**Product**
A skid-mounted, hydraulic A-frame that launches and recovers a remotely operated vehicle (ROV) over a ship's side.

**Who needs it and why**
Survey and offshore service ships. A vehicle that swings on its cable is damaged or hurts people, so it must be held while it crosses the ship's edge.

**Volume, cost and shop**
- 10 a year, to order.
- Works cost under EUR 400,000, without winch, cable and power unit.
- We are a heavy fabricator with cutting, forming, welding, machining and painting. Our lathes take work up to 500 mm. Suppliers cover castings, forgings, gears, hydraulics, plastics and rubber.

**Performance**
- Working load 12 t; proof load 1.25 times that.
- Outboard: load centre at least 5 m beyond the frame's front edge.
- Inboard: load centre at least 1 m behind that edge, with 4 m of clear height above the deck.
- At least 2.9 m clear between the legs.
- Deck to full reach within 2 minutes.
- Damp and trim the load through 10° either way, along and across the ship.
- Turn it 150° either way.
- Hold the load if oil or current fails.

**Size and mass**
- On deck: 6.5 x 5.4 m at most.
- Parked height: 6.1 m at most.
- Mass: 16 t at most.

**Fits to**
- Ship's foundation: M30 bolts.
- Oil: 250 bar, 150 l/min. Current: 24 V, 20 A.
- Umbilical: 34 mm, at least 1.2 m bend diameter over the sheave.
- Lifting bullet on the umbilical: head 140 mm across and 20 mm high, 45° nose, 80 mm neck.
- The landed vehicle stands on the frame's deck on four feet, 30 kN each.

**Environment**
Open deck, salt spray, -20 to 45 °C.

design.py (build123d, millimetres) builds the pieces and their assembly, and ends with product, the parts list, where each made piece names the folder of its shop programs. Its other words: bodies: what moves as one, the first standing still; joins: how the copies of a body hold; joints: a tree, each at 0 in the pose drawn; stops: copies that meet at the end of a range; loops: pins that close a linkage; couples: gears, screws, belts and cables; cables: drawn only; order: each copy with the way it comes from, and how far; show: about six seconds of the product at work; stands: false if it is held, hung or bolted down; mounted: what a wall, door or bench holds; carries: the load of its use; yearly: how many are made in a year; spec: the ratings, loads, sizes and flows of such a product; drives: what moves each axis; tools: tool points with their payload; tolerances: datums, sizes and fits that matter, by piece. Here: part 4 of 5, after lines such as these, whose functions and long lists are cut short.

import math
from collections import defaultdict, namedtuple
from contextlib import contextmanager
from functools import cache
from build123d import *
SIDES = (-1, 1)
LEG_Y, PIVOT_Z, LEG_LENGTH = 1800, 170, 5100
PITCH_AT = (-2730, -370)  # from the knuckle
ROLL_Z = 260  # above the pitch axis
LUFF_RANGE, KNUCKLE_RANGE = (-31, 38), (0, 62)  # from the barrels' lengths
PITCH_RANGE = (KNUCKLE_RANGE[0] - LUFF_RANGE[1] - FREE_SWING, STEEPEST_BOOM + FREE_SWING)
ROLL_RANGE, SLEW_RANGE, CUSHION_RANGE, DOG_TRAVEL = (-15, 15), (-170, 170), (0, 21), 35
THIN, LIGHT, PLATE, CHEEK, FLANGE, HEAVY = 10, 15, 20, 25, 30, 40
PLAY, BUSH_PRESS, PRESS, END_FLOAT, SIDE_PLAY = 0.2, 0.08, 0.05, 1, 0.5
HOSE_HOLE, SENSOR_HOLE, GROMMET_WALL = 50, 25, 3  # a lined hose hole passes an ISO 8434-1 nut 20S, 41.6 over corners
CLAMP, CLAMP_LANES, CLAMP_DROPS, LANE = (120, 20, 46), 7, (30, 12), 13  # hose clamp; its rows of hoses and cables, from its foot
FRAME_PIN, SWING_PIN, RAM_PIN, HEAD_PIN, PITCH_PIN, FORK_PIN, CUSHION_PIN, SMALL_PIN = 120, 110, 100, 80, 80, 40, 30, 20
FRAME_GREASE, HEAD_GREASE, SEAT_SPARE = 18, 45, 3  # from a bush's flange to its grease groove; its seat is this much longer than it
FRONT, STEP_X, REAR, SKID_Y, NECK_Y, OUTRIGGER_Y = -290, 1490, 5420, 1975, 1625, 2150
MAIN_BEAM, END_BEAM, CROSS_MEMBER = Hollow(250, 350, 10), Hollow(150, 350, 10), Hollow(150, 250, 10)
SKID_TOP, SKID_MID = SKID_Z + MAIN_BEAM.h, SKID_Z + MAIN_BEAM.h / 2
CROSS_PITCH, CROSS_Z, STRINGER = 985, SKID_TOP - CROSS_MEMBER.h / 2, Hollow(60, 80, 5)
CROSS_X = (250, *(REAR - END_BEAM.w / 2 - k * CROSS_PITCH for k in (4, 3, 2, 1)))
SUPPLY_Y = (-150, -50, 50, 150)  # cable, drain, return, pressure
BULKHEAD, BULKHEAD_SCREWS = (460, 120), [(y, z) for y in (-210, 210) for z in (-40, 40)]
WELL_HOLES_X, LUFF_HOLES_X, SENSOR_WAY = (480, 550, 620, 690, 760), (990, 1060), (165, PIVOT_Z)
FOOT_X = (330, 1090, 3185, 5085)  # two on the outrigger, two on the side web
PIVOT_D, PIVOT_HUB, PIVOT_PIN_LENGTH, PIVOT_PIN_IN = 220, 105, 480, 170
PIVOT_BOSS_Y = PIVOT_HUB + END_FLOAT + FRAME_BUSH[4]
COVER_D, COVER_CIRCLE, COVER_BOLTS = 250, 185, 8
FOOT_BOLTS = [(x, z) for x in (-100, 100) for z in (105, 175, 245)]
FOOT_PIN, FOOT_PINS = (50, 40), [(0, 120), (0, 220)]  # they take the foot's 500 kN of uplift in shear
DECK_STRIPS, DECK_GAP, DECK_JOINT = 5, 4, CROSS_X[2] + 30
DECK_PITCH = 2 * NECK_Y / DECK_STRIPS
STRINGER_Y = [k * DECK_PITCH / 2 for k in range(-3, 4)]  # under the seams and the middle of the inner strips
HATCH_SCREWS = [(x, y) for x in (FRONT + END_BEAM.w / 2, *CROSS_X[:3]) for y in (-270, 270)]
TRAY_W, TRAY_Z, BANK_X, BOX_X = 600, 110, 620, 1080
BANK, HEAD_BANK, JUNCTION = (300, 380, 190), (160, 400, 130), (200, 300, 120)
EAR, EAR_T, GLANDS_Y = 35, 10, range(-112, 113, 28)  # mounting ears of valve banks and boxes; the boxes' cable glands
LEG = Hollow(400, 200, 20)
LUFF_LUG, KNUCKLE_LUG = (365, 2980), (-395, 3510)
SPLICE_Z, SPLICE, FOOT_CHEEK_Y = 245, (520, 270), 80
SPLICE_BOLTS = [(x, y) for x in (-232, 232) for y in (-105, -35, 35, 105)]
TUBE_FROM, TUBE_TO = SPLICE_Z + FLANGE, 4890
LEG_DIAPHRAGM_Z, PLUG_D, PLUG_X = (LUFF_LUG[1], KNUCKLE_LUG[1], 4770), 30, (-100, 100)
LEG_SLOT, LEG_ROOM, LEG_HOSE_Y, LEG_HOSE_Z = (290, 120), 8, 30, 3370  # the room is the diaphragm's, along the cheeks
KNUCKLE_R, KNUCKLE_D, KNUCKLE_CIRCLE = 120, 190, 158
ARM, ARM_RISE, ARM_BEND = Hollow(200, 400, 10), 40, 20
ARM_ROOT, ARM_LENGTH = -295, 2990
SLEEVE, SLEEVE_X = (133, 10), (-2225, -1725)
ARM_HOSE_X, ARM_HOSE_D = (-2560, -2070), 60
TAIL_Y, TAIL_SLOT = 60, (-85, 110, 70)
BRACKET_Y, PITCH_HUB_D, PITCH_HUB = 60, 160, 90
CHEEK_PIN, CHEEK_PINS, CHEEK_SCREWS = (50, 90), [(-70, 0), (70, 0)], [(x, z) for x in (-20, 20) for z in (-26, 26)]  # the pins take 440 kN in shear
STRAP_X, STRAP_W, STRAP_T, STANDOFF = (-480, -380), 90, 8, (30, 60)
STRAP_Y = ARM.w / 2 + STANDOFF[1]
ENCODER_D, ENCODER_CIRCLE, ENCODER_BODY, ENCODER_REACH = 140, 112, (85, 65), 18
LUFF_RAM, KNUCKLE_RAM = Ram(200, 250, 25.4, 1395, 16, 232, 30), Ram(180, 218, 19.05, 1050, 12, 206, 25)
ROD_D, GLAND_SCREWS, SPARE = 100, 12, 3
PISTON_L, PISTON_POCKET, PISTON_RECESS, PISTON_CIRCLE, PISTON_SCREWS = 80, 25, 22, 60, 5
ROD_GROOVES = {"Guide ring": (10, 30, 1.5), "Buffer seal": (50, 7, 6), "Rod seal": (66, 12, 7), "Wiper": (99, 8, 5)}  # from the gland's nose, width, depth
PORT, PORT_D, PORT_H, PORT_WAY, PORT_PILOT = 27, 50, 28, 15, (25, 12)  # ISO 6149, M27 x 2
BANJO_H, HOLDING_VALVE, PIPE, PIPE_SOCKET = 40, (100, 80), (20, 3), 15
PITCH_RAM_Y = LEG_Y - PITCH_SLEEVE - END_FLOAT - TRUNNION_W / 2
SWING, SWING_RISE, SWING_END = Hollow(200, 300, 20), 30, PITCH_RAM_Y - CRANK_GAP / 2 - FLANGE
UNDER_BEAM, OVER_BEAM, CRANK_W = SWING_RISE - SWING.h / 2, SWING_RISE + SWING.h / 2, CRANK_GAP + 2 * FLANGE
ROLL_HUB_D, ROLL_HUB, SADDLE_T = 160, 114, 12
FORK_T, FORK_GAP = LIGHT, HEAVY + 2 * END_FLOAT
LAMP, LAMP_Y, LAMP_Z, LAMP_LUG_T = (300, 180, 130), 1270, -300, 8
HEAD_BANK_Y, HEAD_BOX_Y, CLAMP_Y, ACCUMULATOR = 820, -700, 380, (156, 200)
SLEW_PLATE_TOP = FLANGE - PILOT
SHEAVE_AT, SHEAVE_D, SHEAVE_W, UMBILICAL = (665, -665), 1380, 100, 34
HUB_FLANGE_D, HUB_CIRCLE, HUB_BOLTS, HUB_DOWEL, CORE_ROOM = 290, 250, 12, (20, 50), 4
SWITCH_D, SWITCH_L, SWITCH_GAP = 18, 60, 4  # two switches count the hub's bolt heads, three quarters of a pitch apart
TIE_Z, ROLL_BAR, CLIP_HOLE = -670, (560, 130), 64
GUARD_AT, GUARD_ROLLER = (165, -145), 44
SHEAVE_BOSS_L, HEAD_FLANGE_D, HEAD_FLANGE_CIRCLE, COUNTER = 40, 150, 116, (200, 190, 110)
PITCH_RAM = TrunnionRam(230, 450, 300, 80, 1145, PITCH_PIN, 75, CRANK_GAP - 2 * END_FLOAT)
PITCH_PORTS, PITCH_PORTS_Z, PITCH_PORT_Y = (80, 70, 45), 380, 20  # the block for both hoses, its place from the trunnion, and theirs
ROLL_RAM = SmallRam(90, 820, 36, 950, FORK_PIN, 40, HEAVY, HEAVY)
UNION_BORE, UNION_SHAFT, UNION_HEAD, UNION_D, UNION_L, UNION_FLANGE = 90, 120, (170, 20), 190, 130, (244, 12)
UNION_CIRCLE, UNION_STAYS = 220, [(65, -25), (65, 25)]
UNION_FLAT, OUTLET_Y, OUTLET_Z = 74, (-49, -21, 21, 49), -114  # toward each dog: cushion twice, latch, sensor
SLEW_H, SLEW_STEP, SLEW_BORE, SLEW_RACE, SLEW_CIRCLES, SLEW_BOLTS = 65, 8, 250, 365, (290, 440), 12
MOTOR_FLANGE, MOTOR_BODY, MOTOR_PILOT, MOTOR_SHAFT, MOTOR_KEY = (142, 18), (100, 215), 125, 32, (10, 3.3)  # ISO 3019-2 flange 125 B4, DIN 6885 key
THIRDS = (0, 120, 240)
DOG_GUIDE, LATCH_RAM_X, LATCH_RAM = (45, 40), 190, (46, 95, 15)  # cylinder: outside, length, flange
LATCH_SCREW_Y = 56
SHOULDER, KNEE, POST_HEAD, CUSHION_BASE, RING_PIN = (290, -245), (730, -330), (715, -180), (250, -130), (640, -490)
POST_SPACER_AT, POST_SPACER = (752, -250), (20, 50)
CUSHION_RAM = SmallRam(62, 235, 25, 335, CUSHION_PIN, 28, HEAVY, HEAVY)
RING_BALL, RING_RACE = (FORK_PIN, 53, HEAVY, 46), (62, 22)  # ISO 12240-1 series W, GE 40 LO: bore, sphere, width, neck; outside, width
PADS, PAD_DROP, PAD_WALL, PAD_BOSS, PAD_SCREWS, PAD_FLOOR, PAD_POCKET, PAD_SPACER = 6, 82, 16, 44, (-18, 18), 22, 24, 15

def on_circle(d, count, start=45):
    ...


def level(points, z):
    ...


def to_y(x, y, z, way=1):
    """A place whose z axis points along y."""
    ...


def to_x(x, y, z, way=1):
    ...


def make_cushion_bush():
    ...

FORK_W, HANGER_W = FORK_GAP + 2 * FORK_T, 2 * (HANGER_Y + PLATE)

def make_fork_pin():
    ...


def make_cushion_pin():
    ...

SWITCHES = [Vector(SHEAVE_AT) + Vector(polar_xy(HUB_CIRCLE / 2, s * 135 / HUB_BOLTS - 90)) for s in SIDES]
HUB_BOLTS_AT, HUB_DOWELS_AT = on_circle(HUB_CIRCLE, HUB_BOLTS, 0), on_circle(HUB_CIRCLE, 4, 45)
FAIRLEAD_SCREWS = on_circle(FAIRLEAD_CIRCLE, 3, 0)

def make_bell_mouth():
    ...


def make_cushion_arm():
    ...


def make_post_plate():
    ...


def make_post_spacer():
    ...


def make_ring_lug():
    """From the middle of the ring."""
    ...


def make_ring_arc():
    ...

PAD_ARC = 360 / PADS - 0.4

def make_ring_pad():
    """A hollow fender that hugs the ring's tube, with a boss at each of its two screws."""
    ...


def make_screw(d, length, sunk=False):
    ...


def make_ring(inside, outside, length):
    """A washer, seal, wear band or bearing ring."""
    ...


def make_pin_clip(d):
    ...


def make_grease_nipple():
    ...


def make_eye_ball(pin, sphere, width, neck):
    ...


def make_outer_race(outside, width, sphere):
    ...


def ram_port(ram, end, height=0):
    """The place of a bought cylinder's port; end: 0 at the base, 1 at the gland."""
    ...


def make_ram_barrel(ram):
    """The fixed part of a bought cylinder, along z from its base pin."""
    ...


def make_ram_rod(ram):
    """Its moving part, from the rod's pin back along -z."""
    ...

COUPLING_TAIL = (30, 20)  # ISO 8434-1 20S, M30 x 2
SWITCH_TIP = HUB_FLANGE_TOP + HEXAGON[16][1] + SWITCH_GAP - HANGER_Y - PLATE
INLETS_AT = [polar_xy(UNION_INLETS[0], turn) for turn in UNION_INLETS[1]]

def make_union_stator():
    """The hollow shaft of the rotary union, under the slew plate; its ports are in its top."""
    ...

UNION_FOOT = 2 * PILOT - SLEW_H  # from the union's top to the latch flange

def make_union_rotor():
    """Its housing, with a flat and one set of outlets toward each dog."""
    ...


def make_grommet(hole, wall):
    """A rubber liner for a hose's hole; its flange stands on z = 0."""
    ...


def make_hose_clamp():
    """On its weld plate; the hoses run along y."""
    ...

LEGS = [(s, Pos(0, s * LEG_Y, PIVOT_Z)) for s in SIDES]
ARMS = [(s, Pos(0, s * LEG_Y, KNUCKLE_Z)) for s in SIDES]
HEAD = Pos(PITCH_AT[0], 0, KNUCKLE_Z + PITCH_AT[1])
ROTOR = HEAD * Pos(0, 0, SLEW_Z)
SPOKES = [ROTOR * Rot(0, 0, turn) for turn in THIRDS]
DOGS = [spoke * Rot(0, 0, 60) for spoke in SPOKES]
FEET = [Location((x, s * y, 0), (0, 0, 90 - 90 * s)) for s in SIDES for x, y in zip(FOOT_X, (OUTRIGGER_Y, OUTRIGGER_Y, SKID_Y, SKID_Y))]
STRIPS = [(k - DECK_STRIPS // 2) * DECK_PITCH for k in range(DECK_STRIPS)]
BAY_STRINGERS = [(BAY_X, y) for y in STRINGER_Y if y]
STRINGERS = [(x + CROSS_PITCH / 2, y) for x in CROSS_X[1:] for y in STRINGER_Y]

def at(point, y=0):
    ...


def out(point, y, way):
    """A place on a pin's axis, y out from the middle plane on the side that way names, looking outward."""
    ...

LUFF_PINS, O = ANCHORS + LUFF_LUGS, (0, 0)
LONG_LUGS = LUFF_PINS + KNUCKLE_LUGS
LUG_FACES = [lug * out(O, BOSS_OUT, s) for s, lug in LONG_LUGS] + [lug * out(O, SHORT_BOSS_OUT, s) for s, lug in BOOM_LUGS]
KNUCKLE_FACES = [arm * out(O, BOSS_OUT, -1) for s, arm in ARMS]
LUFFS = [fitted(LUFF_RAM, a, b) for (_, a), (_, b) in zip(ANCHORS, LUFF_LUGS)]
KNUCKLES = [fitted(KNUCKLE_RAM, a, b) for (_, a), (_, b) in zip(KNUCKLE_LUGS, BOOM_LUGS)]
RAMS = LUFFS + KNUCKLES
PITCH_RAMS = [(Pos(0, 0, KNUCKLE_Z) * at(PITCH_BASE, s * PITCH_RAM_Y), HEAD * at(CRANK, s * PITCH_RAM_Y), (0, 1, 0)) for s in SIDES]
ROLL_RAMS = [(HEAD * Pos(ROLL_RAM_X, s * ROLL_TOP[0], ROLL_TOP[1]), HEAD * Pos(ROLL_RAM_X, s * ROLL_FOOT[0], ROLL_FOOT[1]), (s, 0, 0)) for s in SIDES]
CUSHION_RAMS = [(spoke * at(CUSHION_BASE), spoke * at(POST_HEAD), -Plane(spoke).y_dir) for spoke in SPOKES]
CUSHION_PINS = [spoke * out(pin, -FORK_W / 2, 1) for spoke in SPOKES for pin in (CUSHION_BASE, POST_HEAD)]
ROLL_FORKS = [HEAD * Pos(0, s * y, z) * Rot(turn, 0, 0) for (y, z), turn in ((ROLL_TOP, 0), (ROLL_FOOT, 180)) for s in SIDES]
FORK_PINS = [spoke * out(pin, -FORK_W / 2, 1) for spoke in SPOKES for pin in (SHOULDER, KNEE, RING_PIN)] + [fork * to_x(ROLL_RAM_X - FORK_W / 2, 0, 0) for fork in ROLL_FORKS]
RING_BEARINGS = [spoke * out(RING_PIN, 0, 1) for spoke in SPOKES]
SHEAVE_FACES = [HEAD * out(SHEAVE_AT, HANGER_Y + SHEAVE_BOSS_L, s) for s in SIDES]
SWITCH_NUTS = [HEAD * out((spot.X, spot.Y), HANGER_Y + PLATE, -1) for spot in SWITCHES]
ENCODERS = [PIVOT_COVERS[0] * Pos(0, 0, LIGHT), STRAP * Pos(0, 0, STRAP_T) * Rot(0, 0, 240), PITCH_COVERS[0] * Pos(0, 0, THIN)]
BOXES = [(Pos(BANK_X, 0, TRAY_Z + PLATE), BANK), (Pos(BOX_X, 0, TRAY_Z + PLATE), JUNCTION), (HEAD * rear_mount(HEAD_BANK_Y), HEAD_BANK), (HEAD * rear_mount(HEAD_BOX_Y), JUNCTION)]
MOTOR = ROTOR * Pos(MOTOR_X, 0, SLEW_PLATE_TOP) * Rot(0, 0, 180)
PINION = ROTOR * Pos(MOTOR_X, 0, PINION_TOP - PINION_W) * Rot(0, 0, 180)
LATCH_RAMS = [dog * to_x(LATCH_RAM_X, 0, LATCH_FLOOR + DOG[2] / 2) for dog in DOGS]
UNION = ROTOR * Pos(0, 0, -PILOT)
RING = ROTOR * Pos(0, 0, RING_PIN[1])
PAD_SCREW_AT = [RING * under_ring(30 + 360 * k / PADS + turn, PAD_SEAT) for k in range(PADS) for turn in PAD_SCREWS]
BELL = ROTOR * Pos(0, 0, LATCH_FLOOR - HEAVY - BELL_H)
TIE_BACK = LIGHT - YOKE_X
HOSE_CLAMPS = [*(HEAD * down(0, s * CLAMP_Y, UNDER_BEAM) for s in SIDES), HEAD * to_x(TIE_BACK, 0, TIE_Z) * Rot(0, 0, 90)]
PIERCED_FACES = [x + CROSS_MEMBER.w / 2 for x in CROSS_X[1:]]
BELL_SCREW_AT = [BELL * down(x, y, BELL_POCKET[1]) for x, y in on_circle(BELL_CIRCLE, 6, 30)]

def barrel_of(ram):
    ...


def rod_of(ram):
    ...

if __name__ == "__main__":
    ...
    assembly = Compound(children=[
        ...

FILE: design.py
        *[place * Pos(0, t * LATCH_SCREW_Y, LATCH_RAM[2]) * make_screw(12, 35) for place in LATCH_RAMS for t in SIDES],  # Latch screw
        UNION * make_union_stator(),  # Rotary union stator-1
        UNION * make_union_rotor(),  # Rotary union rotor-1
        *[ROTOR * place * make_screw(8, 45) for place in level(UNION_STAYS, SLEW_PLATE_TOP)],  # Union stay screw, thread lock
        *[UNION * place * make_screw(8, 25) for place in level(on_circle(UNION_CIRCLE, 4), UNION_FOOT + UNION_FLANGE[1])],  # Union screw, thread lock
        BELL * make_bell_mouth(),  # Bell mouth-1
        *[place * make_ring(10.5, 20, 2) for place in BELL_SCREW_AT + PAD_SCREW_AT],  # Washer
        *[place * Pos(0, 0, 2) * make_screw(10, 65) for place in BELL_SCREW_AT],  # Bell mouth screw, thread lock
        *[spoke * make_cushion_arm() for spoke in SPOKES],  # Cushion arm
        *[spoke * out(pin, -HEAVY / 2, 1) * make_cushion_bush() for spoke in SPOKES for pin in (SHOULDER, KNEE)],  # Cushion bush
        *[place * make_outer_race(*RING_RACE, RING_BALL[1]) for place in RING_BEARINGS],  # Ring bearing race
        *[place * make_eye_ball(*RING_BALL) for place in RING_BEARINGS],  # Ring bearing ball
        *[spoke * Pos(0, t * (FORK_GAP + FORK_T) / 2, 0) * make_post_plate() for spoke in SPOKES for t in SIDES],  # Post plate
        *[spoke * at(POST_SPACER_AT) * make_post_spacer() for spoke in SPOKES],  # Post spacer
        *[barrel_of(ram) * make_ram_barrel(CUSHION_RAM) for ram in CUSHION_RAMS],  # Cushion cylinder barrel
        *[rod_of(ram) * make_ram_rod(CUSHION_RAM) for ram in CUSHION_RAMS],  # Cushion cylinder rod
        *[pin * make_cushion_pin() for pin in CUSHION_PINS],  # Cushion pin
        *[pin * make_fork_pin() for pin in FORK_PINS],  # Fork pin
        *[pin * Pos(0, 0, FORK_W + 0.55) * make_pin_clip(CUSHION_PIN) for pin in CUSHION_PINS],  # Cushion circlip
        *[pin * Pos(0, 0, FORK_W + 0.55) * make_pin_clip(FORK_PIN) for pin in FORK_PINS],  # Fork circlip
        HEAD * out(GUARD_AT, HANGER_W / 2 + 0.55, 1) * make_pin_clip(SMALL_PIN),  # Small circlip-1
        *[RING * Rot(0, 0, turn - 60) * make_ring_arc() for turn in THIRDS],  # Ring arc
        *[RING * Rot(0, 0, turn) * make_ring_lug() for turn in THIRDS],  # Ring lug
        *[RING * Rot(0, 0, 30 + 360 * k / PADS - PAD_ARC / 2) * make_ring_pad() for k in range(PADS)],  # Ring pad
        *[place * Pos(0, 0, -PAD_FLOOR) * make_ring(10.5, PAD_SPACER, PAD_FLOOR) for place in PAD_SCREW_AT],  # Pad spacer
        *[place * Pos(0, 0, 2) * make_screw(10, 40) for place in PAD_SCREW_AT],  # Pad screw

        *[leg * to_x(-PIVOT_D / 2, t * (PIVOT_BOSS_Y + FRAME_GREASE), 0, -1) * make_grease_nipple() for s, leg in LEGS for t in SIDES],  # Grease nipple
        *[arm * to_x(KNUCKLE_D / 2, 0, 0) * make_grease_nipple() for s, arm in ARMS],  # Grease nipple
        *[arm * at(PITCH_AT) * to_x(PITCH_HUB_D / 2, s * (HEAD_GREASE - PITCH_HUB), 0) * make_grease_nipple() for s, arm in ARMS],  # Grease nipple
        HEAD * Pos(0, 0, ROLL_Z + (ROLL_HUB_D - PLAY) / 2) * make_grease_nipple(),  # Grease nipple-9
        *[place * make_hose_clamp() for place in HOSE_CLAMPS],  # Hose clamp
        *[to_x(x, y, CROSS_Z) * make_grommet(HOSE_HOLE, CROSS_MEMBER.w) for x in PIERCED_FACES for y in SUPPLY_Y],  # Supply grommet
        *[to_x(REAR - END_BEAM.w, y, CROSS_Z, -1) * make_grommet(HOSE_HOLE, END_BEAM.w) for y in SUPPLY_Y],  # Supply grommet
        *[to_y(x, s * (NECK_Y - MAIN_BEAM.w), SKID_MID, -s) * make_grommet(HOSE_HOLE, MAIN_BEAM.w + CHEEK) for s in SIDES for x in WELL_HOLES_X + LUFF_HOLES_X],  # Beam grommet
        *[out(SENSOR_WAY, y, -1) * make_grommet(SENSOR_HOLE, CHEEK) for y in (SKID_Y, OUTRIGGER_Y)],  # Sensor grommet
        *[leg * to_x(-LEG.w / 2, t * LEG_HOSE_Y, LEG_HOSE_Z, -1) * make_grommet(HOSE_HOLE, LEG.wall) for s, leg in LEGS for t in SIDES],  # Leg grommet
        *[arm * out((x, ARM_RISE), ARM.w / 2, -s) * make_grommet(ARM_HOSE_D, ARM.wall) for s, arm in ARMS for x in ARM_HOSE_X],  # Arm grommet
    ])


# ---- Order of assembly. Each put also says which body the copies belong to, and how they are joined to what is there.
UP, DOWN, FORE, AFT = (0, 0, 1), (0, 0, -1), (-1, 0, 0), (1, 0, 0)
order, joins, bodies = [], [], defaultdict(list, frame=[])
benches = [order]


def one(name, k=0):
    return [f"{name}-{k + 1}"]


def lot(name, count, k=0):
    """The names of the k-th lot of so many copies."""
    return [f"{name}-{k * count + n + 1}" for n in range(count)]


def across(side):
    return 0, side, 0


def step(way, travel):
    """way: a direction, a list of straight moves, or the word for what is opened to go in."""
    if isinstance(way, str):
        return {"in_place": way}
    return {"path": way} if isinstance(way, list) else {"from": tuple(way), "travel": travel}


def put(body, copies, way=UP, travel=600, pushed=None, **joined):
    for k, copy in enumerate(copies):
        bodies[body if isinstance(body, str) else body[k]].append(copy)
    benches[-1].append({"put": copies, **step(way, travel), **({"aside": pushed} if pushed else {})})
    joins.extend([copy, other, how] for how, others in joined.items() for copy in copies for other in others)


@contextmanager
def aside(name, way=UP, travel=600):
    """What is put within is built on a bench of its own, and comes in as one."""
    benches.append([])
    yield
    steps = benches.pop()
    benches[-1].extend([{"group": name, "steps": steps}, {"put": ["@" + name], **step(way, travel)}])


def z_of(place, length=1):
    return Plane(place).z_dir * length


def put_bosses(body, name, k, plates):
    for t, side in enumerate(SIDES):
        put(body, one(name, 2 * k + t), across(side), 150, weld=[plates[t]])


def put_flanged_pin(body, pin, keeper, bolts, way):
    with aside(pin[0] + " with its flange", way, 420):
        put(body, pin)
        put(body, keeper, way, 60, weld=pin)  # on its outer face alone, so that it lies flat
    put(body, bolts, way, 60)


def put_lug_pin(body, k):
    pin = one("Lug pin", k) if k < len(LONG_LUGS) else one("Short lug pin", k - len(LONG_LUGS))
    keeper = one("Luff keeper", k) if k < len(LUFF_PINS) else one("Lug keeper", k - len(LUFF_PINS))
    put_flanged_pin(body, pin, keeper, lot("Lug keeper bolt", 4, k), z_of(LUG_FACES[k]))


def stringers_under(strip, start, end):
    return [f"{name}-{k + 1}" for name, places in (("Bay stringer", BAY_STRINGERS), ("Deck stringer", STRINGERS)) for k, (x, y) in enumerate(places)
            if start < x < end and abs(y - strip) <= DECK_PITCH / 2]


def build_skid():
    beams, members = lot("Main beam", 2), lot("Bay member", 3) + lot("Cross member", 2)
    put("frame", beams)
    put("frame", members, weld=beams)
    put("frame", one("Front beam"), FORE, weld=beams)
    put("frame", one("Rear beam"), AFT, weld=beams)
    put("frame", one("Valve tray"), weld=members[:2])
    put("frame", lot("Bay stringer", len(BAY_STRINGERS)), weld=members[:2])
    for k, ends in enumerate(zip(members[1:], members[2:] + one("Rear beam"))):
        put("frame", lot("Deck stringer", len(STRINGER_Y), k), weld=ends)
    for k, s in enumerate(SIDES):
        inner, middle, outer, stubs, side = one("Inner cheek", k), one("Middle cheek", k), one("Outer cheek", k), lot("Stub web", 5, k), across(s)
        put("frame", inner, side, weld=[beams[k], "Front beam-1"])
        put("frame", one("Inner pivot boss", k), side, weld=inner)
        put("frame", lot("Inner web", 2, k), side, weld=inner)
        put("frame", middle, side, weld=lot("Inner web", 2, k))
        put("frame", one("Outer pivot boss", k), side, weld=middle)
        put("frame", lot("Outer web", 2, k), side, weld=middle)
        put("frame", outer, side, weld=lot("Outer web", 2, k) + one("Outer pivot boss", k))
        put("frame", one("Nose plate", k), FORE, weld=inner + middle + outer)
        put("frame", one("Sole pad", k), DOWN, weld=inner + middle + outer)
        put("frame", one("Outrigger top", k), weld=inner + middle + outer)
        put("frame", lot("Anchor plate", 2, k), weld=one("Outrigger top", k))
        put_bosses("frame", "Lug boss", k, lot("Anchor plate", 2, k))
        put("frame", stubs, side, weld=[beams[k]])
        put("frame", one("Front side web", k), side, weld=stubs[:3] + middle)
        put("frame", one("Rear side web", k), side, weld=stubs[3:] + one("Front side web", k) + one("Rear beam"))  # butt weld, dressed flush
        put("frame", lot("Patch plate", 2, k), side, weld=one("Rear side web", k))
        put("frame", one("Edge deck panel", 2 * k), weld=one("Front side web", k) + stubs[:3])
        put("frame", one("Edge deck panel", 2 * k + 1), weld=one("Rear side web", k) + stubs[3:])
    for k, y in enumerate(y for y in STRIPS if y):
        put("frame", one("Front deck panel", k), weld=one("Front beam") + members[:3] + stringers_under(y, FRONT, DECK_JOINT))  # stitch welds
    for k, y in enumerate(STRIPS):
        put("frame", one("Rear deck panel", k), weld=one("Rear beam") + members[2:] + stringers_under(y, DECK_JOINT, REAR))
    for k, foot in enumerate(FEET):
        side = Plane(foot).y_dir
        with aside(f"foot {k + 1}", side):
            put("frame", one("Foot sole", k))
            put("frame", one("Foot back", k), -side, weld=one("Foot sole", k))
            put("frame", lot("Foot rib", 2, k), weld=one("Foot sole", k) + one("Foot back", k))
        put("frame", lot("Foot bolt, thread lock", len(FOOT_BOLTS), k), side, 350)
        web = one(("Outer cheek", "Outer cheek", "Front side web", "Rear side web")[k % len(FOOT_X)], k // len(FOOT_X))
        put("frame", lot("Foot shear pin", len(FOOT_PINS), k), side, 350, press=one("Foot back", k) + web)  # their holes are drilled through both
    supply = lot("Supply grommet", 4 * len(PIERCED_FACES) + 4)
    for k, member in enumerate([*members[1:], "Rear beam-1"]):
        put("frame", supply[4 * k:4 * k + 4], [(170 if member in members else -170, 0, 0), (0, 0, -400)], press=[member])
    for k, s in enumerate(SIDES):
        put("frame", lot("Beam grommet", len(WELL_HOLES_X + LUFF_HOLES_X), k), [(0, -s * 300, 0), (0, 0, -400)], press=[beams[k]])
    for k, cheek in enumerate(("Middle cheek", "Outer cheek")):
        put("frame", one("Sensor grommet", k), [(0, -40, 0), (0, 0, -400)], press=one(cheek))
    put("frame", one("Main valve bank") + one("Junction box"))
    put("frame", lot("Box screw", 8))
    with aside("bulkhead", AFT, 100):
        put("frame", one("Bulkhead plate"))
        put("frame", one("Control socket") + lot("Oil coupling", 3), AFT, 100)
    put("frame", lot("Bulkhead screw", len(BULKHEAD_SCREWS)), AFT, 100)
    with aside("hatch"):
        put("frame", one("Deck hatch"))
        put("frame", one("Hatch doubler"), DOWN, weld=one("Deck hatch"))
    put("frame", lot("Hatch screw", len(HATCH_SCREWS)))


def build_leg(k, s, leg):
    for t, side in enumerate(SIDES):
        put("frame", one("Pivot bush", 2 * k + t), [(0, -side * 75, 0), (0, 0, 700)], press=one("Outer pivot boss" if side == s else "Inner pivot boss", k))
    put("frame", lot("Grease nipple", 2, k), FORE, 400)
    hub, tube, cheeks = one("Foot hub", k), one("Leg tube", k), lot("Lug cheek", 2, k)
    with aside(f"{leg} foot"):
        put(leg, hub)
        for t, side in enumerate(SIDES):
            put(leg, one("Foot cheek", 2 * k + t), across(side), weld=hub)
        put(leg, one("Foot flange", k), weld=lot("Foot cheek", 2, k))
    put(leg, one("Pivot pin", k), across(s))
    put(leg, one("Pivot cross bolt, thread lock", k), FORE, 400)
    if s < 0:
        put(leg, one("Luff magnet, thread lock"), across(s), 400)
    put("frame", one(("Pivot cover", "Blind pivot cover")[k]), across(s), 400)
    put("frame", lot("Pivot cover bolt", COVER_BOLTS, k), across(s), 400)
    with aside(f"{leg} weldment"):
        put(leg, tube)
        for n, z in enumerate(LEG_DIAPHRAGM_Z):
            put(leg, one("Leg diaphragm", 3 * k + n), UP, TUBE_TO - z + 100, weld=tube)  # plug welds
        put(leg, one("Leg flange", k), DOWN, weld=tube)
        put(leg, one("Leg cap", k), weld=tube)
        for t, side in enumerate(SIDES):
            put(leg, one("Lug cheek", 2 * k + t) + one("Top cheek", 2 * k + t), across(side), weld=tube)
        put(leg, one("Lug closer", k), FORE, weld=cheeks)
        put_bosses(leg, "Lug boss", 2 + k, cheeks)
        put_bosses(leg, "Lug boss", 4 + k, cheeks)
        put_bosses(leg, "Knuckle boss", k, lot("Top cheek", 2, k))
        for t, side in enumerate(SIDES):
            put(leg, one("Sign plate", 2 * k + t), across(side), glue=tube)
        put(leg, lot("Leg grommet", 2, k), [(-30, 0, 0), (0, 0, 2100)], press=tube)
    put(leg, lot("Splice bolt", len(SPLICE_BOLTS), k), UP, 100)


def build_cylinder(n, kind, base_body, tip_body):
    c, k = RAMS[n], n % 2
    own = lambda piece: one(f"{kind.title()} {piece}", k)
    barrel, rod, along = f"{kind} barrel {k + 1}", f"{kind} rod {k + 1}", z_of(RAMS[n].rod)
    sideways = Plane(c.rod).x_dir if c.ram == LUFF_RAM else Vector(-1, 0, -1).normalized()
    with aside(f"{kind} cylinder {k + 1}", sideways, 1500):
        put(barrel, own("barrel"))
        put(barrel, own("cap"), -along, 100, weld=own("barrel"))  # the bevel is filled
        put(barrel, own("barrel head"), along, 100, weld=own("barrel"))  # butt weld right through, dressed flush
        put(barrel, one("Base eye", n), -along, 100, weld=own("cap"))
        for e, wall in enumerate(("barrel", "barrel head")):
            put(barrel, one("Port boss", 2 * n + e), z_of(c.ports[0]), 100, weld=own(wall))
        with aside(f"{rod} with piston and gland", along, 1800):
            put(rod, own("rod"))
            put(rod, one("Rod eye", n), along, 100, weld=own("rod"))  # both bevels are filled, with 309L wire
            with aside(f"{kind} gland {k + 1}", -along, 1900):
                put(barrel, own("gland"))
                for seal in ROD_GROOVES:
                    put(barrel, one(seal, n), "opened")  # seals are folded or stretched into their grooves
                put(barrel, own("back-up ring") + own("gland O-ring"), "opened")
            with aside(f"{kind} piston {k + 1}", -along, 100):
                put(rod, own("piston"))
                put(rod, lot(f"{kind.title()} wear band", 2, k) + own("piston seal") + one("Rod O-ring", n), "opened")
            put(rod, lot("Piston screw, thread lock", PISTON_SCREWS, n), -along, 120)
        drawn_out = {copy: along * 250 for copy in bodies[rod]}
        for screw, (x, y) in zip(lot(f"{kind.title()} gland screw", GLAND_SCREWS, k), on_circle(600, GLAND_SCREWS, 15)):
            put(barrel, [screw], [along * 70, (c.gland * Pos(x, y)).position - c.gland.position], pushed=drawn_out)
        for e, (ring, ball) in enumerate(((barrel, base_body), (rod, tip_body))):
            put([ring, ball], one("Eye bearing race", 2 * n + e) + one("Eye bearing ball", 2 * n + e), z_of(c.eyes[e]), 200)
            joins.append(one("Eye bearing race", 2 * n + e) + one(("Base eye", "Rod eye")[e], n) + ["press"])
            put(ring, one("Eye circlip", 2 * n + e), z_of(c.eyes[e]), 100)
        with aside(f"{kind} pipework {k + 1}", z_of(c.ports[0]), 100):
            put(barrel, own("pipe"))
            put(barrel, one("Holding valve", n), -along, 100, crimp=own("pipe"))  # cutting rings that can be undone
            put(barrel, one("Banjo elbow", n), along, 100, crimp=own("pipe"))
        put(barrel, lot("Banjo bolt", 2, n), z_of(c.ports[0]), 100)
    first = 0 if c.ram == LUFF_RAM else len(LUFF_PINS)
    put_lug_pin(base_body, first + k)
    put_lug_pin(tip_body, first + 2 + k)


def build_arm(k, s):
    channels, root = one("Outer arm channel", k) + one("Inner arm channel", k), one("Arm root plate", k)
    tails, brackets = lot("Tail plate", 2, k), lot("Boom bracket", 2, k)
    put("boom", channels[:1])
    put("boom", lot("Arm diaphragm", 4, k) + lot("Arm sleeve", 2, k), across(-s), weld=channels[:1])
    put("boom", channels[1:], across(-s), weld=channels[:1] + lot("Arm sleeve", 2, k))
    put("boom", root, AFT, weld=channels)
    put("boom", one("Arm tip plate", k), FORE, weld=channels)
    put("boom", tails, AFT, weld=root)
    put("boom", one("Knuckle hub", k), across(s), weld=tails)
    put("boom", one("Tail lid", k), weld=tails)
    for t, side in enumerate(SIDES):
        put("boom", [brackets[t]], DOWN, weld=[channels[side != s]])
    put("boom", one("Pitch hub", k) + one("Pitch sleeve", k), across(-s), weld=brackets)
    put("boom", one("Bracket tie", k), DOWN, weld=brackets)
    put("boom", one("Trunnion block", k), across(-s), weld=[brackets[s < 0]])  # fillets of 15 all round
    put_bosses("boom", "Short lug boss", k, brackets)
    if s < 0:
        put("boom", lot("Strap standoff", 2), across(s), weld=channels[:1])


def build_boom():
    with aside("boom", UP, 900):
        put("boom", one("Cross beam"))
        for k, s in enumerate(SIDES):
            with aside(f"arm {k + 1}", across(s)):
                build_arm(k, s)
            joins.append(one("Cross beam") + one("Inner arm channel", k) + ["weld"])
            put("boom", one("Corner gusset", k), weld=one("Cross beam") + one("Inner arm channel", k))
        for k, s in enumerate(SIDES):
            for t, side in enumerate(SIDES):
                put("boom", one("Knuckle bush", 2 * k + t), across(side), 150, press=one("Knuckle hub", k))
            put("boom", one("Pitch bush", k), across(-s), 200, press=one("Pitch hub", k))
            put("boom", one("Trunnion bush", 2 * k), across(-s), 200, press=one("Pitch sleeve", k))
            put("boom", one("Sleeve plug", k), across(s), 100, press=one("Pitch sleeve", k))
            put("boom", lot("Arm grommet", 2, k), across(-s), 100, press=one("Inner arm channel", k))
            put("boom", one("Grease nipple", 4 + k), AFT, 100)
            put("boom", one("Grease nipple", 6 + k), [(30, 0, 0), (0, 0, -400)])
    for k, s in enumerate(SIDES):
        put_flanged_pin(LEG_BODIES[k], one("Knuckle pin", k), one("Knuckle keeper", k), lot("Knuckle keeper bolt", 4, k), z_of(KNUCKLE_FACES[k]))


def put_small_ram(kind, k, way, travel=600):
    put([f"{kind} barrel {k + 1}", f"{kind} rod {k + 1}"], one(f"{kind.title()} cylinder barrel", k) + one(f"{kind.title()} cylinder rod", k), way, travel)


def put_roll_pin(body, k, clip_way):
    n = len(FORK_PINS) - len(ROLL_FORKS) + k
    put(body, one("Fork pin", n), FORE, 100)
    put(body, one("Fork circlip", n), clip_way, 100)


def hang_pitch_ram(k, s):
    cheek = one("Trunnion cheek", k)
    put_small_ram("pitch", k, [(0, -s * 70, 0), (0, 0, -700)])
    with aside(f"trunnion cheek {k + 1}", across(-s), 300):
        put("boom", cheek)
        put("boom", one("Trunnion bush", 2 * k + 1), across(s), 100, press=cheek)
    put("boom", lot("Cheek screw, thread lock", len(CHEEK_SCREWS), k), across(-s), 300)
    put("boom", lot("Cheek shear pin", len(CHEEK_PINS), k), across(-s), 300, press=cheek + one("Trunnion block", k))


def build_swing_beam():
    body, beam = "swing beam", one("Swing beam")
    with aside("swing beam", [(-220, 0, 0), (0, 0, -1200)]):
        put(body, beam)
        for k, s in enumerate(SIDES):
            boss, inner, outer = one("Swing boss", k), one("Crank plate", 2 * k), one("Crank plate", 2 * k + 1)
            with aside(f"crank {k + 1}", across(s)):
                put(body, boss)
                put(body, outer, across(-s), weld=boss)
                put(body, one("Crank block", k), across(-s), weld=boss + outer)
                put(body, inner, across(-s), weld=boss + one("Crank block", k))
                put(body, one("Swing diaphragm", k), across(-s), weld=boss)
            joins.extend(plate + beam + ["weld"] for plate in (inner, one("Swing diaphragm", k)))
            put(body, one("Saddle plate", k), (s, 0, 0), weld=beam)
        put(body, one("Roll hub"), AFT, weld=lot("Saddle plate", 2) + beam)
        for k in range(2):
            put(body, lot("Top roll web", 2, k), FORE, weld=beam)
            put(body, lot("Roll ear", 2, k), DOWN, weld=lot("Top roll web", 2, k))
        put(body, lot("Lamp lug", 4) + lot("Hose clamp", 2), DOWN, weld=beam)
        for k, s in enumerate(SIDES):
            put(body, one("Roll bush", k), (s, 0, 0), 200, press=one("Roll hub"))
        put(body, one("Grease nipple", 8))
        with aside("head valves", AFT):
            put(body, one("Head valve bank"))
            for k, s in enumerate(SIDES):
                put(body, one("Accumulator", k), across(s))
        put(body, one("Junction box", 1), AFT)
        put(body, lot("Box screw", 8, 1), AFT)
    for k, s in enumerate(SIDES):
        put(body, one("Pitch shim", k), DOWN)
        put(body, one("Pitch axle", k), across(s))
        put(body, one("Axle cross bolt, thread lock", k), FORE, 700)
        if s < 0:
            put(body, one("Boom magnet, thread lock", 1), across(s))
        put("boom", one(("Pitch cover", "Blind pitch cover")[k]), across(s))
        put("boom", lot("Pitch cover screw", 3, k), across(s))
        put(body, one("Crank pin", k), across(s), 500)
        put(body, one("Pitch circlip", k), [(0, -s * 30, 0), (0, 0, -400)])
        put(body, one("Floodlight", k), DOWN)
        for t, side in enumerate(SIDES):
            put(body, one("Lamp bolt", 2 * k + t), [(0, side * 35, 0), (0, 0, -30), (-400, 0, 0)])
        put_small_ram("roll", k, DOWN)
        put_roll_pin(body, k, [(15, 0, 0), (0, 0, 400)])

def build_hanger():
    plate, posts, cheeks = one("Slew plate"), lot("Hanger post", 2), lot("Hanger cheek", 2)
    put("hanger", plate)
    put("hanger", one("Pinion guard"), DOWN, weld=plate)
    put("hanger", posts, weld=plate)
    put("hanger", one("Roll bar"), AFT, weld=posts)
    for k, post in enumerate(posts):
        put("hanger", one("Post cap", k), weld=[post])
        put("hanger", one("Foot roll web", k), FORE, weld=one("Roll bar"))
        put("hanger", lot("Roll ear", 2, 2 + k), weld=[post] + one("Foot roll web", k))
    put("hanger", one("Hanger tie") + one("Hanger yoke"), FORE, weld=posts)
    put("hanger", one("Hose clamp", 2), AFT, weld=one("Hanger tie"))
    for post, cheek in zip(posts, cheeks):
        put("hanger", [cheek], AFT, 900, weld=[*plate, post, "Roll bar-1"])
    put("hanger", one("Hanger yoke", 1), weld=cheeks)
    put_bosses("hanger", "Sheave boss", 0, cheeks)
    for k, s in enumerate(SIDES):
        put("hanger", one("Long strut rib", k) + one("Short strut rib", k), across(s), weld=[cheeks[k]])


def build_latch():
    floor, flange, decks = one("Latch floor"), one("Latch flange"), one("Dog roof") + one("Stop plate")
    put(["hanger", "latch"], one("Slewing ring inner") + one("Slewing ring gear"), DOWN)
    put("hanger", lot("Inner ring screw", SLEW_BOLTS), DOWN)
    with aside("latch housing", DOWN):
        put("latch", floor)
        put("latch", lot("Arm wall", 3), weld=floor)
        for deck in decks:
            put("latch", [deck], weld=lot("Arm wall", 3))
        for k in range(3):
            put("latch", one("Dog wall", k), weld=floor + decks + one("Arm wall", k) + one("Arm wall", (k + 1) % 3))
            put("latch", lot("Dog guide", 2, k), weld=one("Dog wall", k))
        put("latch", flange, weld=lot("Arm wall", 3))
        for k, spoke in enumerate(SPOKES):
            put("latch", lot("Shoulder lug", 2, k), Plane(spoke).x_dir, weld=one("Arm wall", k) + flange)
        for copies in (one("Bullet buffer"), one("Fairlead"), lot("Fairlead screw, thread lock", len(FAIRLEAD_SCREWS))):
            put("latch", copies, DOWN)
        put(["hanger", "latch"], one("Rotary union stator") + one("Rotary union rotor"))
        put("latch", lot("Union screw, thread lock", 4))
    put("latch", lot("Gear ring screw", SLEW_BOLTS), DOWN)
    put("hanger", lot("Union stay screw, thread lock", 2), UP, 1800)
    put(["hanger", "pinion"], one("Slew motor") + one("Slew motor shaft"), [(0, 0, 130), (-500, 0, 0)])
    put("hanger", lot("Motor screw", 4), [(0, 0, 300), (-500, 0, 0)])
    for piece in ("Pinion", "Pinion washer", "Pinion screw, thread lock"):
        put("pinion", one(piece), DOWN)
    for k, place in enumerate(LATCH_RAMS):
        with aside(f"dog {k + 1}", z_of(place)):
            put(["latch", f"dog {k + 1}"], one("Latch cylinder barrel", k) + one("Latch cylinder rod", k))
            put(f"dog {k + 1}", one("Latch dog", k), -z_of(place))
            put(f"dog {k + 1}", one("Dog pin", k), Plane(place).y_dir, 100, press=one("Latch dog", k), linked=one("Latch cylinder rod", k))  # through the rod's slotted eye
        put("latch", lot("Latch screw", 2, k), z_of(place))
    put("latch", one("Bell mouth"), DOWN)
    put("latch", lot("Washer", 6), DOWN)
    put("latch", lot("Bell mouth screw, thread lock", 6), DOWN)


def build_cushion():
    def pin(body, kind, k, n):
        n += k * (3 if kind == "Fork" else 2)
        put(body, one(f"{kind} pin", n), -Plane(SPOKES[k]).y_dir, 100)
        put(body, one(f"{kind} circlip", n), Plane(SPOKES[k]).y_dir, 60)

    for k, spoke in enumerate(SPOKES):
        arm, post, outward = f"cushion arm {k + 1}", f"cushion post {k + 1}", Plane(spoke).x_dir
        with aside(arm, outward):
            put(arm, one("Cushion arm", k))
            put(arm, lot("Cushion bush", 2, k), Plane(spoke).y_dir, press=one("Cushion arm", k))
        pin("latch", "Fork", k, 0)
        put_small_ram("cushion", k, outward)
        pin("latch", "Cushion", k, 0)
        with aside(post, outward):
            put(post, one("Post spacer", k))
            for t, side in enumerate(SIDES):
                put(post, one("Post plate", 2 * k + t), Plane(spoke).y_dir * side, weld=one("Post spacer", k))
        pin(post, "Fork", k, 1)
        pin(post, "Cushion", k, 1)
    with aside("ring", DOWN):
        for k, spoke in enumerate(SPOKES):
            put("ring", one("Ring arc", k), weld=lot("Ring arc", k))
        for k, spoke in enumerate(SPOKES):
            put("ring", one("Ring lug", k), -Plane(spoke).x_dir, 200, weld=one("Ring arc", k))
        for k, spoke in enumerate(SPOKES):
            put(["ring", f"cushion post {k + 1}"], one("Ring bearing race", k) + one("Ring bearing ball", k), Plane(spoke).y_dir, 60)
            joins.append(one("Ring bearing race", k) + one("Ring lug", k) + ["press"])
        put("ring", lot("Ring pad", PADS), DOWN)
        for k in range(PADS):
            put("ring", lot("Pad spacer", 2, k), DOWN, press=one("Ring pad", k))
        put("ring", lot("Washer", 6 + 2 * PADS)[6:], DOWN)
        put("ring", lot("Pad screw", 2 * PADS), DOWN)
    for k in range(3):
        pin(f"cushion post {k + 1}", "Fork", k, 2)


def build_sheave():
    with aside("sheave", AFT, 1500):
        put("sheave", one("Sheave"))
        put("sheave", one("Groove liner"), "wound", glue=one("Sheave"))
        put("sheave", one("Sheave hub"), across(-1))
        put("sheave", lot("Hub bolt, thread lock", HUB_BOLTS), across(-1))
        put("sheave", lot("Hub dowel", len(HUB_DOWELS_AT)), across(-1), press=one("Sheave") + one("Sheave hub"))
        for k, s in enumerate(SIDES):
            put(["sheave", "hanger"], one("Sheave bearing outer ring", k) + one("Sheave bearing inner ring", k), across(s), 200)
            joins.append(one("Sheave bearing outer ring", k) + one("Sheave hub") + ["press"])
            put("sheave", one("Lip seal", k), across(s), 200, press=one("Sheave hub"))
            with aside(f"seal sleeve {k + 1}", across(s), 200):
                put("hanger", one("Seal sleeve", k))
                put("hanger", one("Sleeve O-ring", k), "opened")
            if k == 0:
                put("hanger", one("Bearing spacer"), across(1), 200)
    put_flanged_pin("hanger", one("Sheave shaft"), one("Head keeper"), lot("Head keeper screw", 4, 1), across(1))
    put("hanger", one("Sheave nipple"), across(1))
    put("hanger", lot("Counting switch", 2) + one("Length counter"), across(-1))
    put("hanger", lot("Head keeper screw", 4, 2), across(-1))
    put("hanger", one("Guard roller"), [(-150, 0, 0), (0, 500, 0)])
    put("hanger", one("Guard pin"), across(-1))
    put("hanger", one("Small circlip"), across(1))


def build_machine():
    build_skid()
    for k, s in enumerate(SIDES):
        build_leg(k, s, LEG_BODIES[k])
    for k in range(2):
        build_cylinder(k, "luff", "frame", LEG_BODIES[k])
    build_boom()
    for k in range(2):
        build_cylinder(2 + k, "knuckle", LEG_BODIES[k], "boom")
    for k, s in enumerate(SIDES):
        hang_pitch_ram(k, s)
    build_swing_beam()
    with aside("docking head", DOWN, 1500):
        build_hanger()
        build_latch()
        build_cushion()
        build_sheave()
    put_flanged_pin("hanger", one("Roll pin"), one("Roll keeper"), lot("Head keeper screw", 4), AFT)
    for copy in one("Roll pin plate") + lot("Roll pin bolt, thread lock", 4):
        put("hanger", [copy], [(-55, 0, 0), (0, 0, 500)])
    for k in range(2):
        put_roll_pin("hanger", 2 + k, AFT)
    put(LEG_BODIES[0], one("Boom magnet, thread lock"), across(-1))
    put("boom", one("Encoder strap"), across(-1))
    put("boom", lot("Strap screw", 2), across(-1))
    put(["frame", "boom", "boom"], one("Luff encoder") + lot("Boom encoder", 2), across(-1))
    for k, body in enumerate(("frame", "boom", "boom")):
        put(body, lot("Encoder screw", 3, k), across(-1))


LEG_BODIES = ("near leg", "far leg")
build_machine()

# ---- Joints
joints, loops = [], []


def hinge(name, on, moves, place, axis, span=None, **more):
    joints.append({"name": name, "type": "hinge", "on": on, "moves": moves, "at": place.position, "axis": axis, **({"range": span} if span else {}), **more})


def loop(first, second, place, axis):
    loops.append({"between": [first, second], "at": place.position, "axis": axis})


def ram_joints(kind, k, on, moves, base, tip, pin):
    """A cylinder swings on its base pin, slides, and closes a loop at its rod's pin."""
    barrel, rod = f"{kind} barrel {k + 1}", f"{kind} rod {k + 1}"
    hinge(f"{kind} cylinder {k + 1}", on, barrel, base, pin)
    joints.append({"name": f"{kind} stroke {k + 1}", "type": "slide", "on": barrel, "moves": rod, "at": base.position, "axis": (tip.position - base.position).normalized()})
    loop(rod, moves, tip, pin)


hinge("luff", "frame", LEG_BODIES[0], LEGS[0][1], across(-1), LUFF_RANGE)
hinge("far leg pivot", "frame", LEG_BODIES[1], LEGS[1][1], across(-1))
hinge("knuckle", LEG_BODIES[0], "boom", ARMS[0][1], across(1), KNUCKLE_RANGE)
loop(LEG_BODIES[1], "boom", ARMS[1][1], across(1))
hinge("pitch", "boom", "swing beam", HEAD, across(-1), PITCH_RANGE)
hinge("roll", "swing beam", "hanger", HEAD * Pos(0, 0, ROLL_Z), AFT, ROLL_RANGE)
hinge("sheave", "hanger", "sheave", HEAD * at(SHEAVE_AT), across(-1))
hinge("slew", "hanger", "latch", ROTOR, UP, SLEW_RANGE)
hinge("pinion", "hanger", "pinion", PINION, UP)
for k in range(2):
    ram_joints("luff", k, "frame", LEG_BODIES[k], LUFFS[k].base, LUFFS[k].tip, across(1))
    ram_joints("knuckle", k, LEG_BODIES[k], "boom", KNUCKLES[k].base, KNUCKLES[k].tip, across(1))
    ram_joints("pitch", k, "boom", "swing beam", *PITCH_RAMS[k])
    ram_joints("roll", k, "swing beam", "hanger", *ROLL_RAMS[k])
for k, spoke in enumerate(SPOKES):
    arm, post, pin = f"cushion arm {k + 1}", f"cushion post {k + 1}", Plane(spoke).y_dir
    hinge(arm if k else "cushion", "latch", arm, spoke * at(SHOULDER), pin, None if k else CUSHION_RANGE)
    hinge(post, arm, post, spoke * at(KNEE), pin)
    if k:
        for t in SIDES:  # the ring runs level here; on its spherical bearings it also tilts some 5 degrees, to lie on the vehicle
            loop(post, "ring", spoke * at(RING_PIN, t * RING_RACE[1] / 3), pin)
    else:
        hinge("ring", post, "ring", spoke * at(RING_PIN), pin)
    ram_joints("cushion", k, "latch", post, *CUSHION_RAMS[k])
    joints.append({"name": f"dog {k + 1}", "type": "slide", "on": "latch", "moves": f"dog {k + 1}", "at": LATCH_RAMS[k].position, "axis": z_of(LATCH_RAMS[k]), "range": (0, DOG_TRAVEL)})

# ---- Hoses and cables; power unit, winch and control desk stand apart from the frame
# Oil: 250 bar, 150 l/min at the pressure coupling, with return and drain. Supply: 24 V 20 A and CANopen at the control socket.
# The desk's stop button cuts the 24 V of the valve coils: all spools centre, and holding valves and slew brake close.
#   Main valve bank, 3 x 1.5 A from the skid's box: luff, knuckle and pitch cylinders, two hoses each; it passes oil on up the far leg.
#   Its pitch relief valve, 0.6 A from the same box, serves both lines through check valves; without current it opens at its lowest setting.
#   Head valve bank, 4 x 1.5 A from the head's box: roll cylinders, slew motor and its brake, and through the rotary union cushion and latch cylinders.
#   Without current the latch line is vented, and the springs shut the dogs. One accumulator springs the cushion, the other serves the latch.
#   Skid's box: luff encoder; one power and one bus cable up the near leg to the head's box.
#   Head's box: knuckle, pitch and slew encoders, roll transducer, length counter with its two switches, floodlights (2 x 4.2 A), and by the union's slip ring three latch sensors.
# The supply is fused at the desk and each output in its box; the skid is earthed by the M20 hole in either side web.
# Hoses are made up with straight ISO 8434-1 ends, 20S for the supply and 16S or less for the rest, which pass the lined holes.
# They wear a spiral guard where they swing in the pivots and knuckles; tees and fittings are not drawn
SUPPLY_HOSE, LUFF_HOSE, MAIN_HOSE, PITCH_HOSE, SMALL_HOSE, POWER_CABLE, SENSOR_CABLE, SWITCH_CABLE = 32, 26, 22, 20, 12, 12, 7, 5
LEG_LANES, ARM_LANES = (-45, -15, 15, 45), (-38, -11, 11, 38)
WELL_LOOP, UPPER_LOOP = ((325, -135), (205, -135)), ((620, 95), (345, -100), (230, -100))  # slack for the luff, from the pivot; the pitch hoses lie over the others
LEG_LOOP, LEG_LOOP_Z = 230, (3800, 3950, 4250, 4400)  # slack for the knuckle, in the leg's top chamber
ANCHOR_LOOP = (230, -35)  # slack for the luff cylinder's swing, from the hole in the main beam
cables = []


def on(body, place, *points):
    return [(body, (place * Pos(*point)).position) for point in points]


def bow(place, point):
    """The corner that a slack length hangs toward, between two bodies."""
    return on(None, place, point)


def lay(d, *stretches):
    """A hose or cable through the stretches' corners, each rounded to a little over three diameters."""
    corners, through = [corner for stretch in stretches for corner in stretch], []
    for k, (body, point) in enumerate(corners):
        ways = [(b[1] - a[1]).normalized() for a, b in zip(corners[max(k - 1, 0):k + 1], corners[max(k, 1):k + 2])]
        turn = ways[0].get_angle(ways[-1])
        reach = 3.3 * d * math.tan(math.radians(turn / 2)) + 10
        if body:
            through += [[body, point + way * reach * side, way] for side, way in zip(SIDES, ways)] if turn > 1 else [[body, point, ways[0]]]
    cables.append({"d": d, "finish": "black rubber", "through": through})


def gland(box, body, side, n, lead):
    """From a junction box's n-th gland, so far straight out."""
    return on(body, BOXES[box][0], *((side * (JUNCTION[0] / 2 + 15 + x), GLANDS_Y[n], JUNCTION[2] / 2) for x in (0, lead)))


def bank_port(s, x, z):
    return on("frame", Pos(), (x, s * BANK[1] / 2, z), (x, s * 420, z))


def holding_port(c, barrel, t):
    valve = c.ports[0] * Pos(PORT_D / 2, t * 20, PORT_H + BANJO_H / 2)
    return on(barrel, valve, (70, 0, 0), (0, 0, 0))


def into_leg(k, hole, x, y, lift=0, slack=WELL_LOOP):
    """Through the main beam, in a loop down the pivot's well, and up through the splice."""
    s, leg = LEGS[k]
    skid = on("frame", Pos(hole, 0, SKID_MID + lift), (0, s * 1150, 0), (0, s * (LEG_Y + y), 0))
    return skid + on("frame", leg, *((a, s * y, z) for a, z in slack)) + on(LEG_BODIES[k], leg, (x, s * y, SPLICE_Z - 90), (x, s * y, 450))


def into_arm(k, x, y, z, hole):
    """Up the leg with a loop at its top, round the knuckle, and out through the arm's inner web."""
    (s, leg), arm = LEGS[k], ARMS[k][1]
    slack = [(x - aside, s * y, height) for aside, height in zip((0, LEG_LOOP, LEG_LOOP, 0), LEG_LOOP_Z)]
    way = on(LEG_BODIES[k], leg, (x, s * y, 1000), *slack, (x, s * y, LEG_DIAPHRAGM_Z[-1] - 150)) + bow(arm, (20, s * y, TAIL_SLOT[0] - 40))
    return way + along_arm(k, y, TAIL_SLOT[0], z, hole)


def along_arm(k, y, low, z, hole):
    s, arm = ARMS[k]
    return on("boom", arm, (ARM_ROOT + 60, s * y, low), (hole + 290, s * y, low), (hole + 130, s * y, ARM_RISE + z), (hole, s * y, ARM_RISE + z), (hole, -s * 150, ARM_RISE + z))


def wire_skid():
    inlet = lambda y, tail=0: on("frame", Pos(0, y, CROSS_Z), (REAR - tail, 0, 0), (CROSS_X[1] - 120, 0, 0))
    for y in SUPPLY_Y[1:]:
        lay(SUPPLY_HOSE, inlet(y, COUPLING_TAIL[1]), on("frame", Pos(0, y, 295), (BOX_X + 110, 0, 0), (BANK_X + 0.3 * BANK[0], 0, 0)))
    lay(POWER_CABLE, inlet(SUPPLY_Y[0])[:1], on("frame", Pos(), (CROSS_X[1] - 70, SUPPLY_Y[0], CROSS_Z)), gland(1, "frame", 1, 0, 50)[::-1])
    lay(POWER_CABLE, gland(1, "frame", -1, 4, 100), on("frame", Pos(), (BANK_X + 0.3 * BANK[0], 0, TRAY_Z + PLATE + JUNCTION[2] / 2)))
    lay(SENSOR_CABLE, gland(1, "frame", -1, 0, 50), on("frame", Pos(WELL_HOLES_X[-1] + 17, 0, SKID_MID), (0, -1150, 0), (0, -LEG_Y - 120, 0)),
        on("frame", at(SENSOR_WAY), (0, -LEG_Y - 120, 0)), on("frame", ENCODERS[0], (SENSOR_WAY[0], 0, 40), (ENCODER_BODY[0] / 2 + 18, 0, 40)))


def wire_side(k, s):
    leg, arm = LEGS[k][1], ARMS[k][1]
    for n, t in enumerate(SIDES):
        (run, sag), beside = ANCHOR_LOOP, s * (LEG_Y - t * 15)
        skid = on("frame", Pos(LUFF_HOLES_X[n], 0, SKID_MID), (-120, s * 900, 75), (0, s * 1150, 0), (0, beside, 0), (run, beside, sag), (run + 35, s * LEG_Y, 190))
        lay(LUFF_HOSE, bank_port(s, BANK_X + 45 + t * 25, 255), skid, holding_port(LUFFS[k], f"luff barrel {k + 1}", -t))
        rise = on(LEG_BODIES[k], leg, (-60, s * t * 15, 2800), (-90, s * t * LEG_HOSE_Y, LEG_HOSE_Z - 60), (-LEG.w / 2 - 43, s * t * LEG_HOSE_Y, LEG_HOSE_Z + 30))
        lay(MAIN_HOSE, bank_port(s, BANK_X - 22 + t * 18, SKID_MID), into_leg(k, WELL_HOLES_X[1 + n], 128, LEG_LANES[1 + n]), rise,
            bow(leg, (-LEG.w / 2 - 43, 45 + s * t * 20, KNUCKLE_LUG[1] + 25)), holding_port(KNUCKLES[k], f"knuckle barrel {k + 1}", s * t)[1:])
        port, lane = barrel_of(PITCH_RAMS[k]) * Pos(PITCH_RAM.outside / 2 + PITCH_PORTS[2] - 10, -s * t * PITCH_PORT_Y, PITCH_PORTS_Z), ARM_LANES[1 + n]
        lay(PITCH_HOSE, bank_port(s, BANK_X + 70, SKID_MID - lane), into_leg(k, WELL_HOLES_X[-1], 157, lane, -lane, UPPER_LOOP), into_arm(k, 100, lane, lane, ARM_HOSE_X[1]),
            bow(arm, (ARM_HOSE_X[1], s * (PITCH_RAM_Y - LEG_Y - 20 - t * PITCH_PORT_Y), ARM_RISE + lane)), on(f"pitch barrel {k + 1}", port, (60, 0, 0), (0, 0, 0)))
        feed = into_leg(k, WELL_HOLES_X[3 * n], 128, LEG_LANES[3 * n]) + into_arm(k, 70, ARM_LANES[3 * n], t * 13, ARM_HOSE_X[0])
        if s > 0:
            top = HEAD * Pos(SWING.w / 2 + 30, HEAD_BANK_Y + 140 - t * 25, SWING_RISE + 0.3 * HEAD_BANK[0])
            lay(MAIN_HOSE, bank_port(s, BANK_X - 22 + t * 54, SKID_MID), feed, bow(top, (0, 0, 400 + 30 * t)), on("swing beam", top, (0, 0, 0)))
        else:
            lay(POWER_CABLE, gland(1, "frame", -1, 2 - n, 140 - 40 * n), on("frame", Pos(WELL_HOLES_X[3 * n], 0, SKID_MID + 35 + 14 * (1 - n)), (120, -700, 0)), feed, to_head_box(2 + n))


def to_head_box(n):
    return bow(BOXES[3][0], (-480 - 15 * n, GLANDS_Y[n], JUNCTION[2] / 2)) + gland(3, "swing beam", -1, n, 0)[:1]


def wire_boom():
    arm, plug = ARMS[0][1], ENCODER_BODY[0] / 2 + 18
    under_tail = on("boom", arm, (-200, -STRAP_Y - STRAP_T - 40, -190), (-200, 24, -190))
    lay(SENSOR_CABLE, on("boom", ENCODERS[1], (plug, 0, 40), (plug + 130, 0, 40)), under_tail, along_arm(0, -24, TAIL_SLOT[0] - 24, 0, ARM_HOSE_X[0] + 14), to_head_box(1))
    sleeve_way = on("boom", arm * Pos(SLEEVE_X[0], 0, ARM_RISE), (0, -ARM.w / 2 - 30, -340), (0, -ARM.w / 2 - 30, -45), (0, ARM.w / 2 + 50, -45))
    lay(SENSOR_CABLE, on("boom", ENCODERS[2], (plug, 0, 40), (plug + 150, 0, 40)), sleeve_way, to_head_box(0))


def wire_head():
    hoses, wires = CLAMP_DROPS

    def from_bank(n, x, y=0):
        """Down from the n-th port, and along under the beam."""
        port, back = HEAD * Pos(0, HEAD_BANK_Y - 175 + 30 * n, 0), SWING.w / 2 + 45
        way = on("swing beam", port, (back, 0, SWING_RISE - 0.3 * HEAD_BANK[0]), (back, 0, UNDER_BEAM - hoses), (x, 0, UNDER_BEAM - hoses))
        return way + (on("swing beam", HEAD, (x, y, UNDER_BEAM - hoses)) if y else [])

    def from_box(n, x, y, drop):
        return gland(3, "swing beam", 1, n, drop + 35) + on("swing beam", HEAD * Pos(x, 0, UNDER_BEAM - drop), (0, HEAD_BOX_Y + GLANDS_Y[n], 0), (0, y, 0))

    def down_hanger(x, lane):
        """On to the middle of the beam, which leaves slack for the roll, and down through the clamp on the tie."""
        return on("swing beam", HEAD, (x, lane * LANE, UNDER_BEAM - hoses)) + on("hanger", HEAD * Pos(TIE_BACK + hoses, lane * LANE, 0), (0, 0, -500), (0, 0, TIE_Z - 90))

    def to_union(lane):
        return on("hanger", UNION * Pos(*INLETS_AT[lane + 1]), (0, 0, 330), (0, 0, 0))

    def from_union(k, n, x):
        """From the rotor's n-th outlet, so far out over a dog's wall."""
        return on("latch", DOGS[k] * Pos(0, OUTLET_Y[n], OUTLET_Z), (UNION_FLAT, 0, 0), (x, 0, 0))

    def to_roll_ram(k, end):
        # Along the side of the barrel to a banjo on the port; its ties are not drawn
        barrel, back = barrel_of(ROLL_RAMS[k]), SIDES[k]
        banjo = barrel * ram_port(ROLL_RAM, end, -7)
        if end == 0:
            return bow(banjo, (0, 0, 190)) + on(f"roll barrel {k + 1}", banjo, (0, 0, 0.2 * ROLL_RAM.outside))
        clipped = on(f"roll barrel {k + 1}", barrel, (55, back * 20, 450)) + on(f"roll barrel {k + 1}", banjo, (0, 0, -0.2 * ROLL_RAM.outside))
        return bow(barrel, (60, back * 30, 290)) + clipped

    lane_x = lambda n: (CLAMP_LANES // 2 - n) * LANE
    for n, t in enumerate(SIDES):
        lay(SMALL_HOSE, from_bank(5 + n, lane_x(5 + n)), on("swing beam", HEAD, (lane_x(5 + n), -CLAMP_Y - 140, UNDER_BEAM - hoses)), to_roll_ram(0, n))
        lay(SMALL_HOSE, from_bank(10 + n, 0), to_roll_ram(1, n))
        motor = on("hanger", MOTOR, (0, t * 25, MOTOR_BODY[1] + 150), (0, t * 25, MOTOR_BODY[1]))
        lay(SMALL_HOSE, from_bank(n, lane_x(n), 300), down_hanger(lane_x(n), -3 * t), motor)
    for n in (2, 3, 4):
        lay(SMALL_HOSE, from_bank(n, lane_x(n), 300), down_hanger(lane_x(n), n - 3), to_union(n - 3))
    lay(SENSOR_CABLE, from_box(2, lane_x(2), -300, hoses), down_hanger(lane_x(2), -2), on("hanger", MOTOR, (25, 0, MOTOR_BODY[1] + 180), (25, 0, MOTOR_BODY[1])))
    lay(SENSOR_CABLE, from_box(3, lane_x(1), -300, hoses), down_hanger(lane_x(1), 2), to_union(2))
    for k, cylinder in enumerate(LATCH_RAMS):
        top = -LATCH_RAM[0] / 2 - 22
        lay(SMALL_HOSE, from_union(k, 2, LATCH_RAM_X + 35), on("latch", cylinder, (top, 0, 35)))
        lay(SENSOR_CABLE, from_union(k, 3, LATCH_RAM_X + 72), on("latch", cylinder, (top, 0, 72)))
        for end, x in enumerate((150, 240)):
            banjo = barrel_of(CUSHION_RAMS[k]) * ram_port(CUSHION_RAM, end, -8)
            lay(SMALL_HOSE, from_union(k, end, x), bow(banjo, (0, -230, 0)), on(f"cushion barrel {k + 1}", banjo, (0, -0.2 * CUSHION_RAM.outside, 0)))
    lay(SENSOR_CABLE, gland(3, "swing beam", 1, 6, 0)[:1], bow(BOXES[3][0], (560, GLANDS_Y[6], JUNCTION[2] / 2)),
        on("hanger", SHEAVE_FACES[0], (-420, 130, 35), (-200, 0, 50), (-COUNTER[0] / 2, 0, 50)))
    for nut, spot in zip(SWITCH_NUTS, SWITCHES):
        lay(SWITCH_CABLE, on("hanger", nut, (0, 0, SWITCH_TIP + SWITCH_L + 10), (0, 0, 100), (0, SHEAVE_AT[1] - COUNTER[1] / 2 - spot.Y, 100)))
    transducer = barrel_of(ROLL_RAMS[0]) * Pos(0, -ROLL_RAM.outside / 2, 400)
    lay(SENSOR_CABLE, gland(3, "swing beam", 1, 1, 0)[:1], bow(transducer, (0, -280, 0)), on("roll barrel 1", transducer, (0, 0, 0)))
    for n, s, x in zip((0, 7), SIDES, (70, -10)):
        lay(SENSOR_CABLE, from_box(n, x, s * (LAMP_Y - 200), wires), on("swing beam", HEAD * Pos(70, s * LAMP_Y, LAMP_Z), (20, -s * 200, 0), (20, -s * LAMP[1] / 2, 0)))
    plug = HEAD * Pos(SWING.w / 2 + 30, HEAD_BANK_Y - HEAD_BANK[1] / 2, 0)
    lay(SENSOR_CABLE, from_box(8, 10, CLAMP_Y + 70, wires), on("swing beam", plug, (20, -140, UNDER_BEAM - wires), (-8, -80, -8), (-8, 0, -8)))


wire_skid()
for k, s in enumerate(SIDES):
    wire_side(k, s)
wire_boom()
wire_head()

# ---- Pieces
YELLOW, BLUE, ORANGE, DECK_GREY, STEEL = "#e9d62f paint", "#0b0bd6 paint", "#e2711d paint", "#47474b paint", "structural steel S355"
STAINLESS, PIN_STEEL = "stainless steel 316", "alloy steel 42CrMo4"  # pins are quenched and tempered, and hard chromed


def made(material, finish, *names, folder=None):
    return {name: {"folder": folder or name.lower().replace(" ", "_"), "material": material, "finish": finish} for name in names}


def standard(size, *names):
    """Screws are class 10.9, those of glands and pistons 12.9, with zinc flake."""
    return {name: {"bought": size, **({} if size.startswith("ORING") else {"finish": "zinc steel"})} for name in names}


def thread(male, d, pitch, start, end):
    return {"male": male, "d": d, "pitch": pitch, "from": start, "to": end}


def male(d, pitch, start, end):
    return thread(True, d, pitch, (0, 0, start), (0, 0, end))
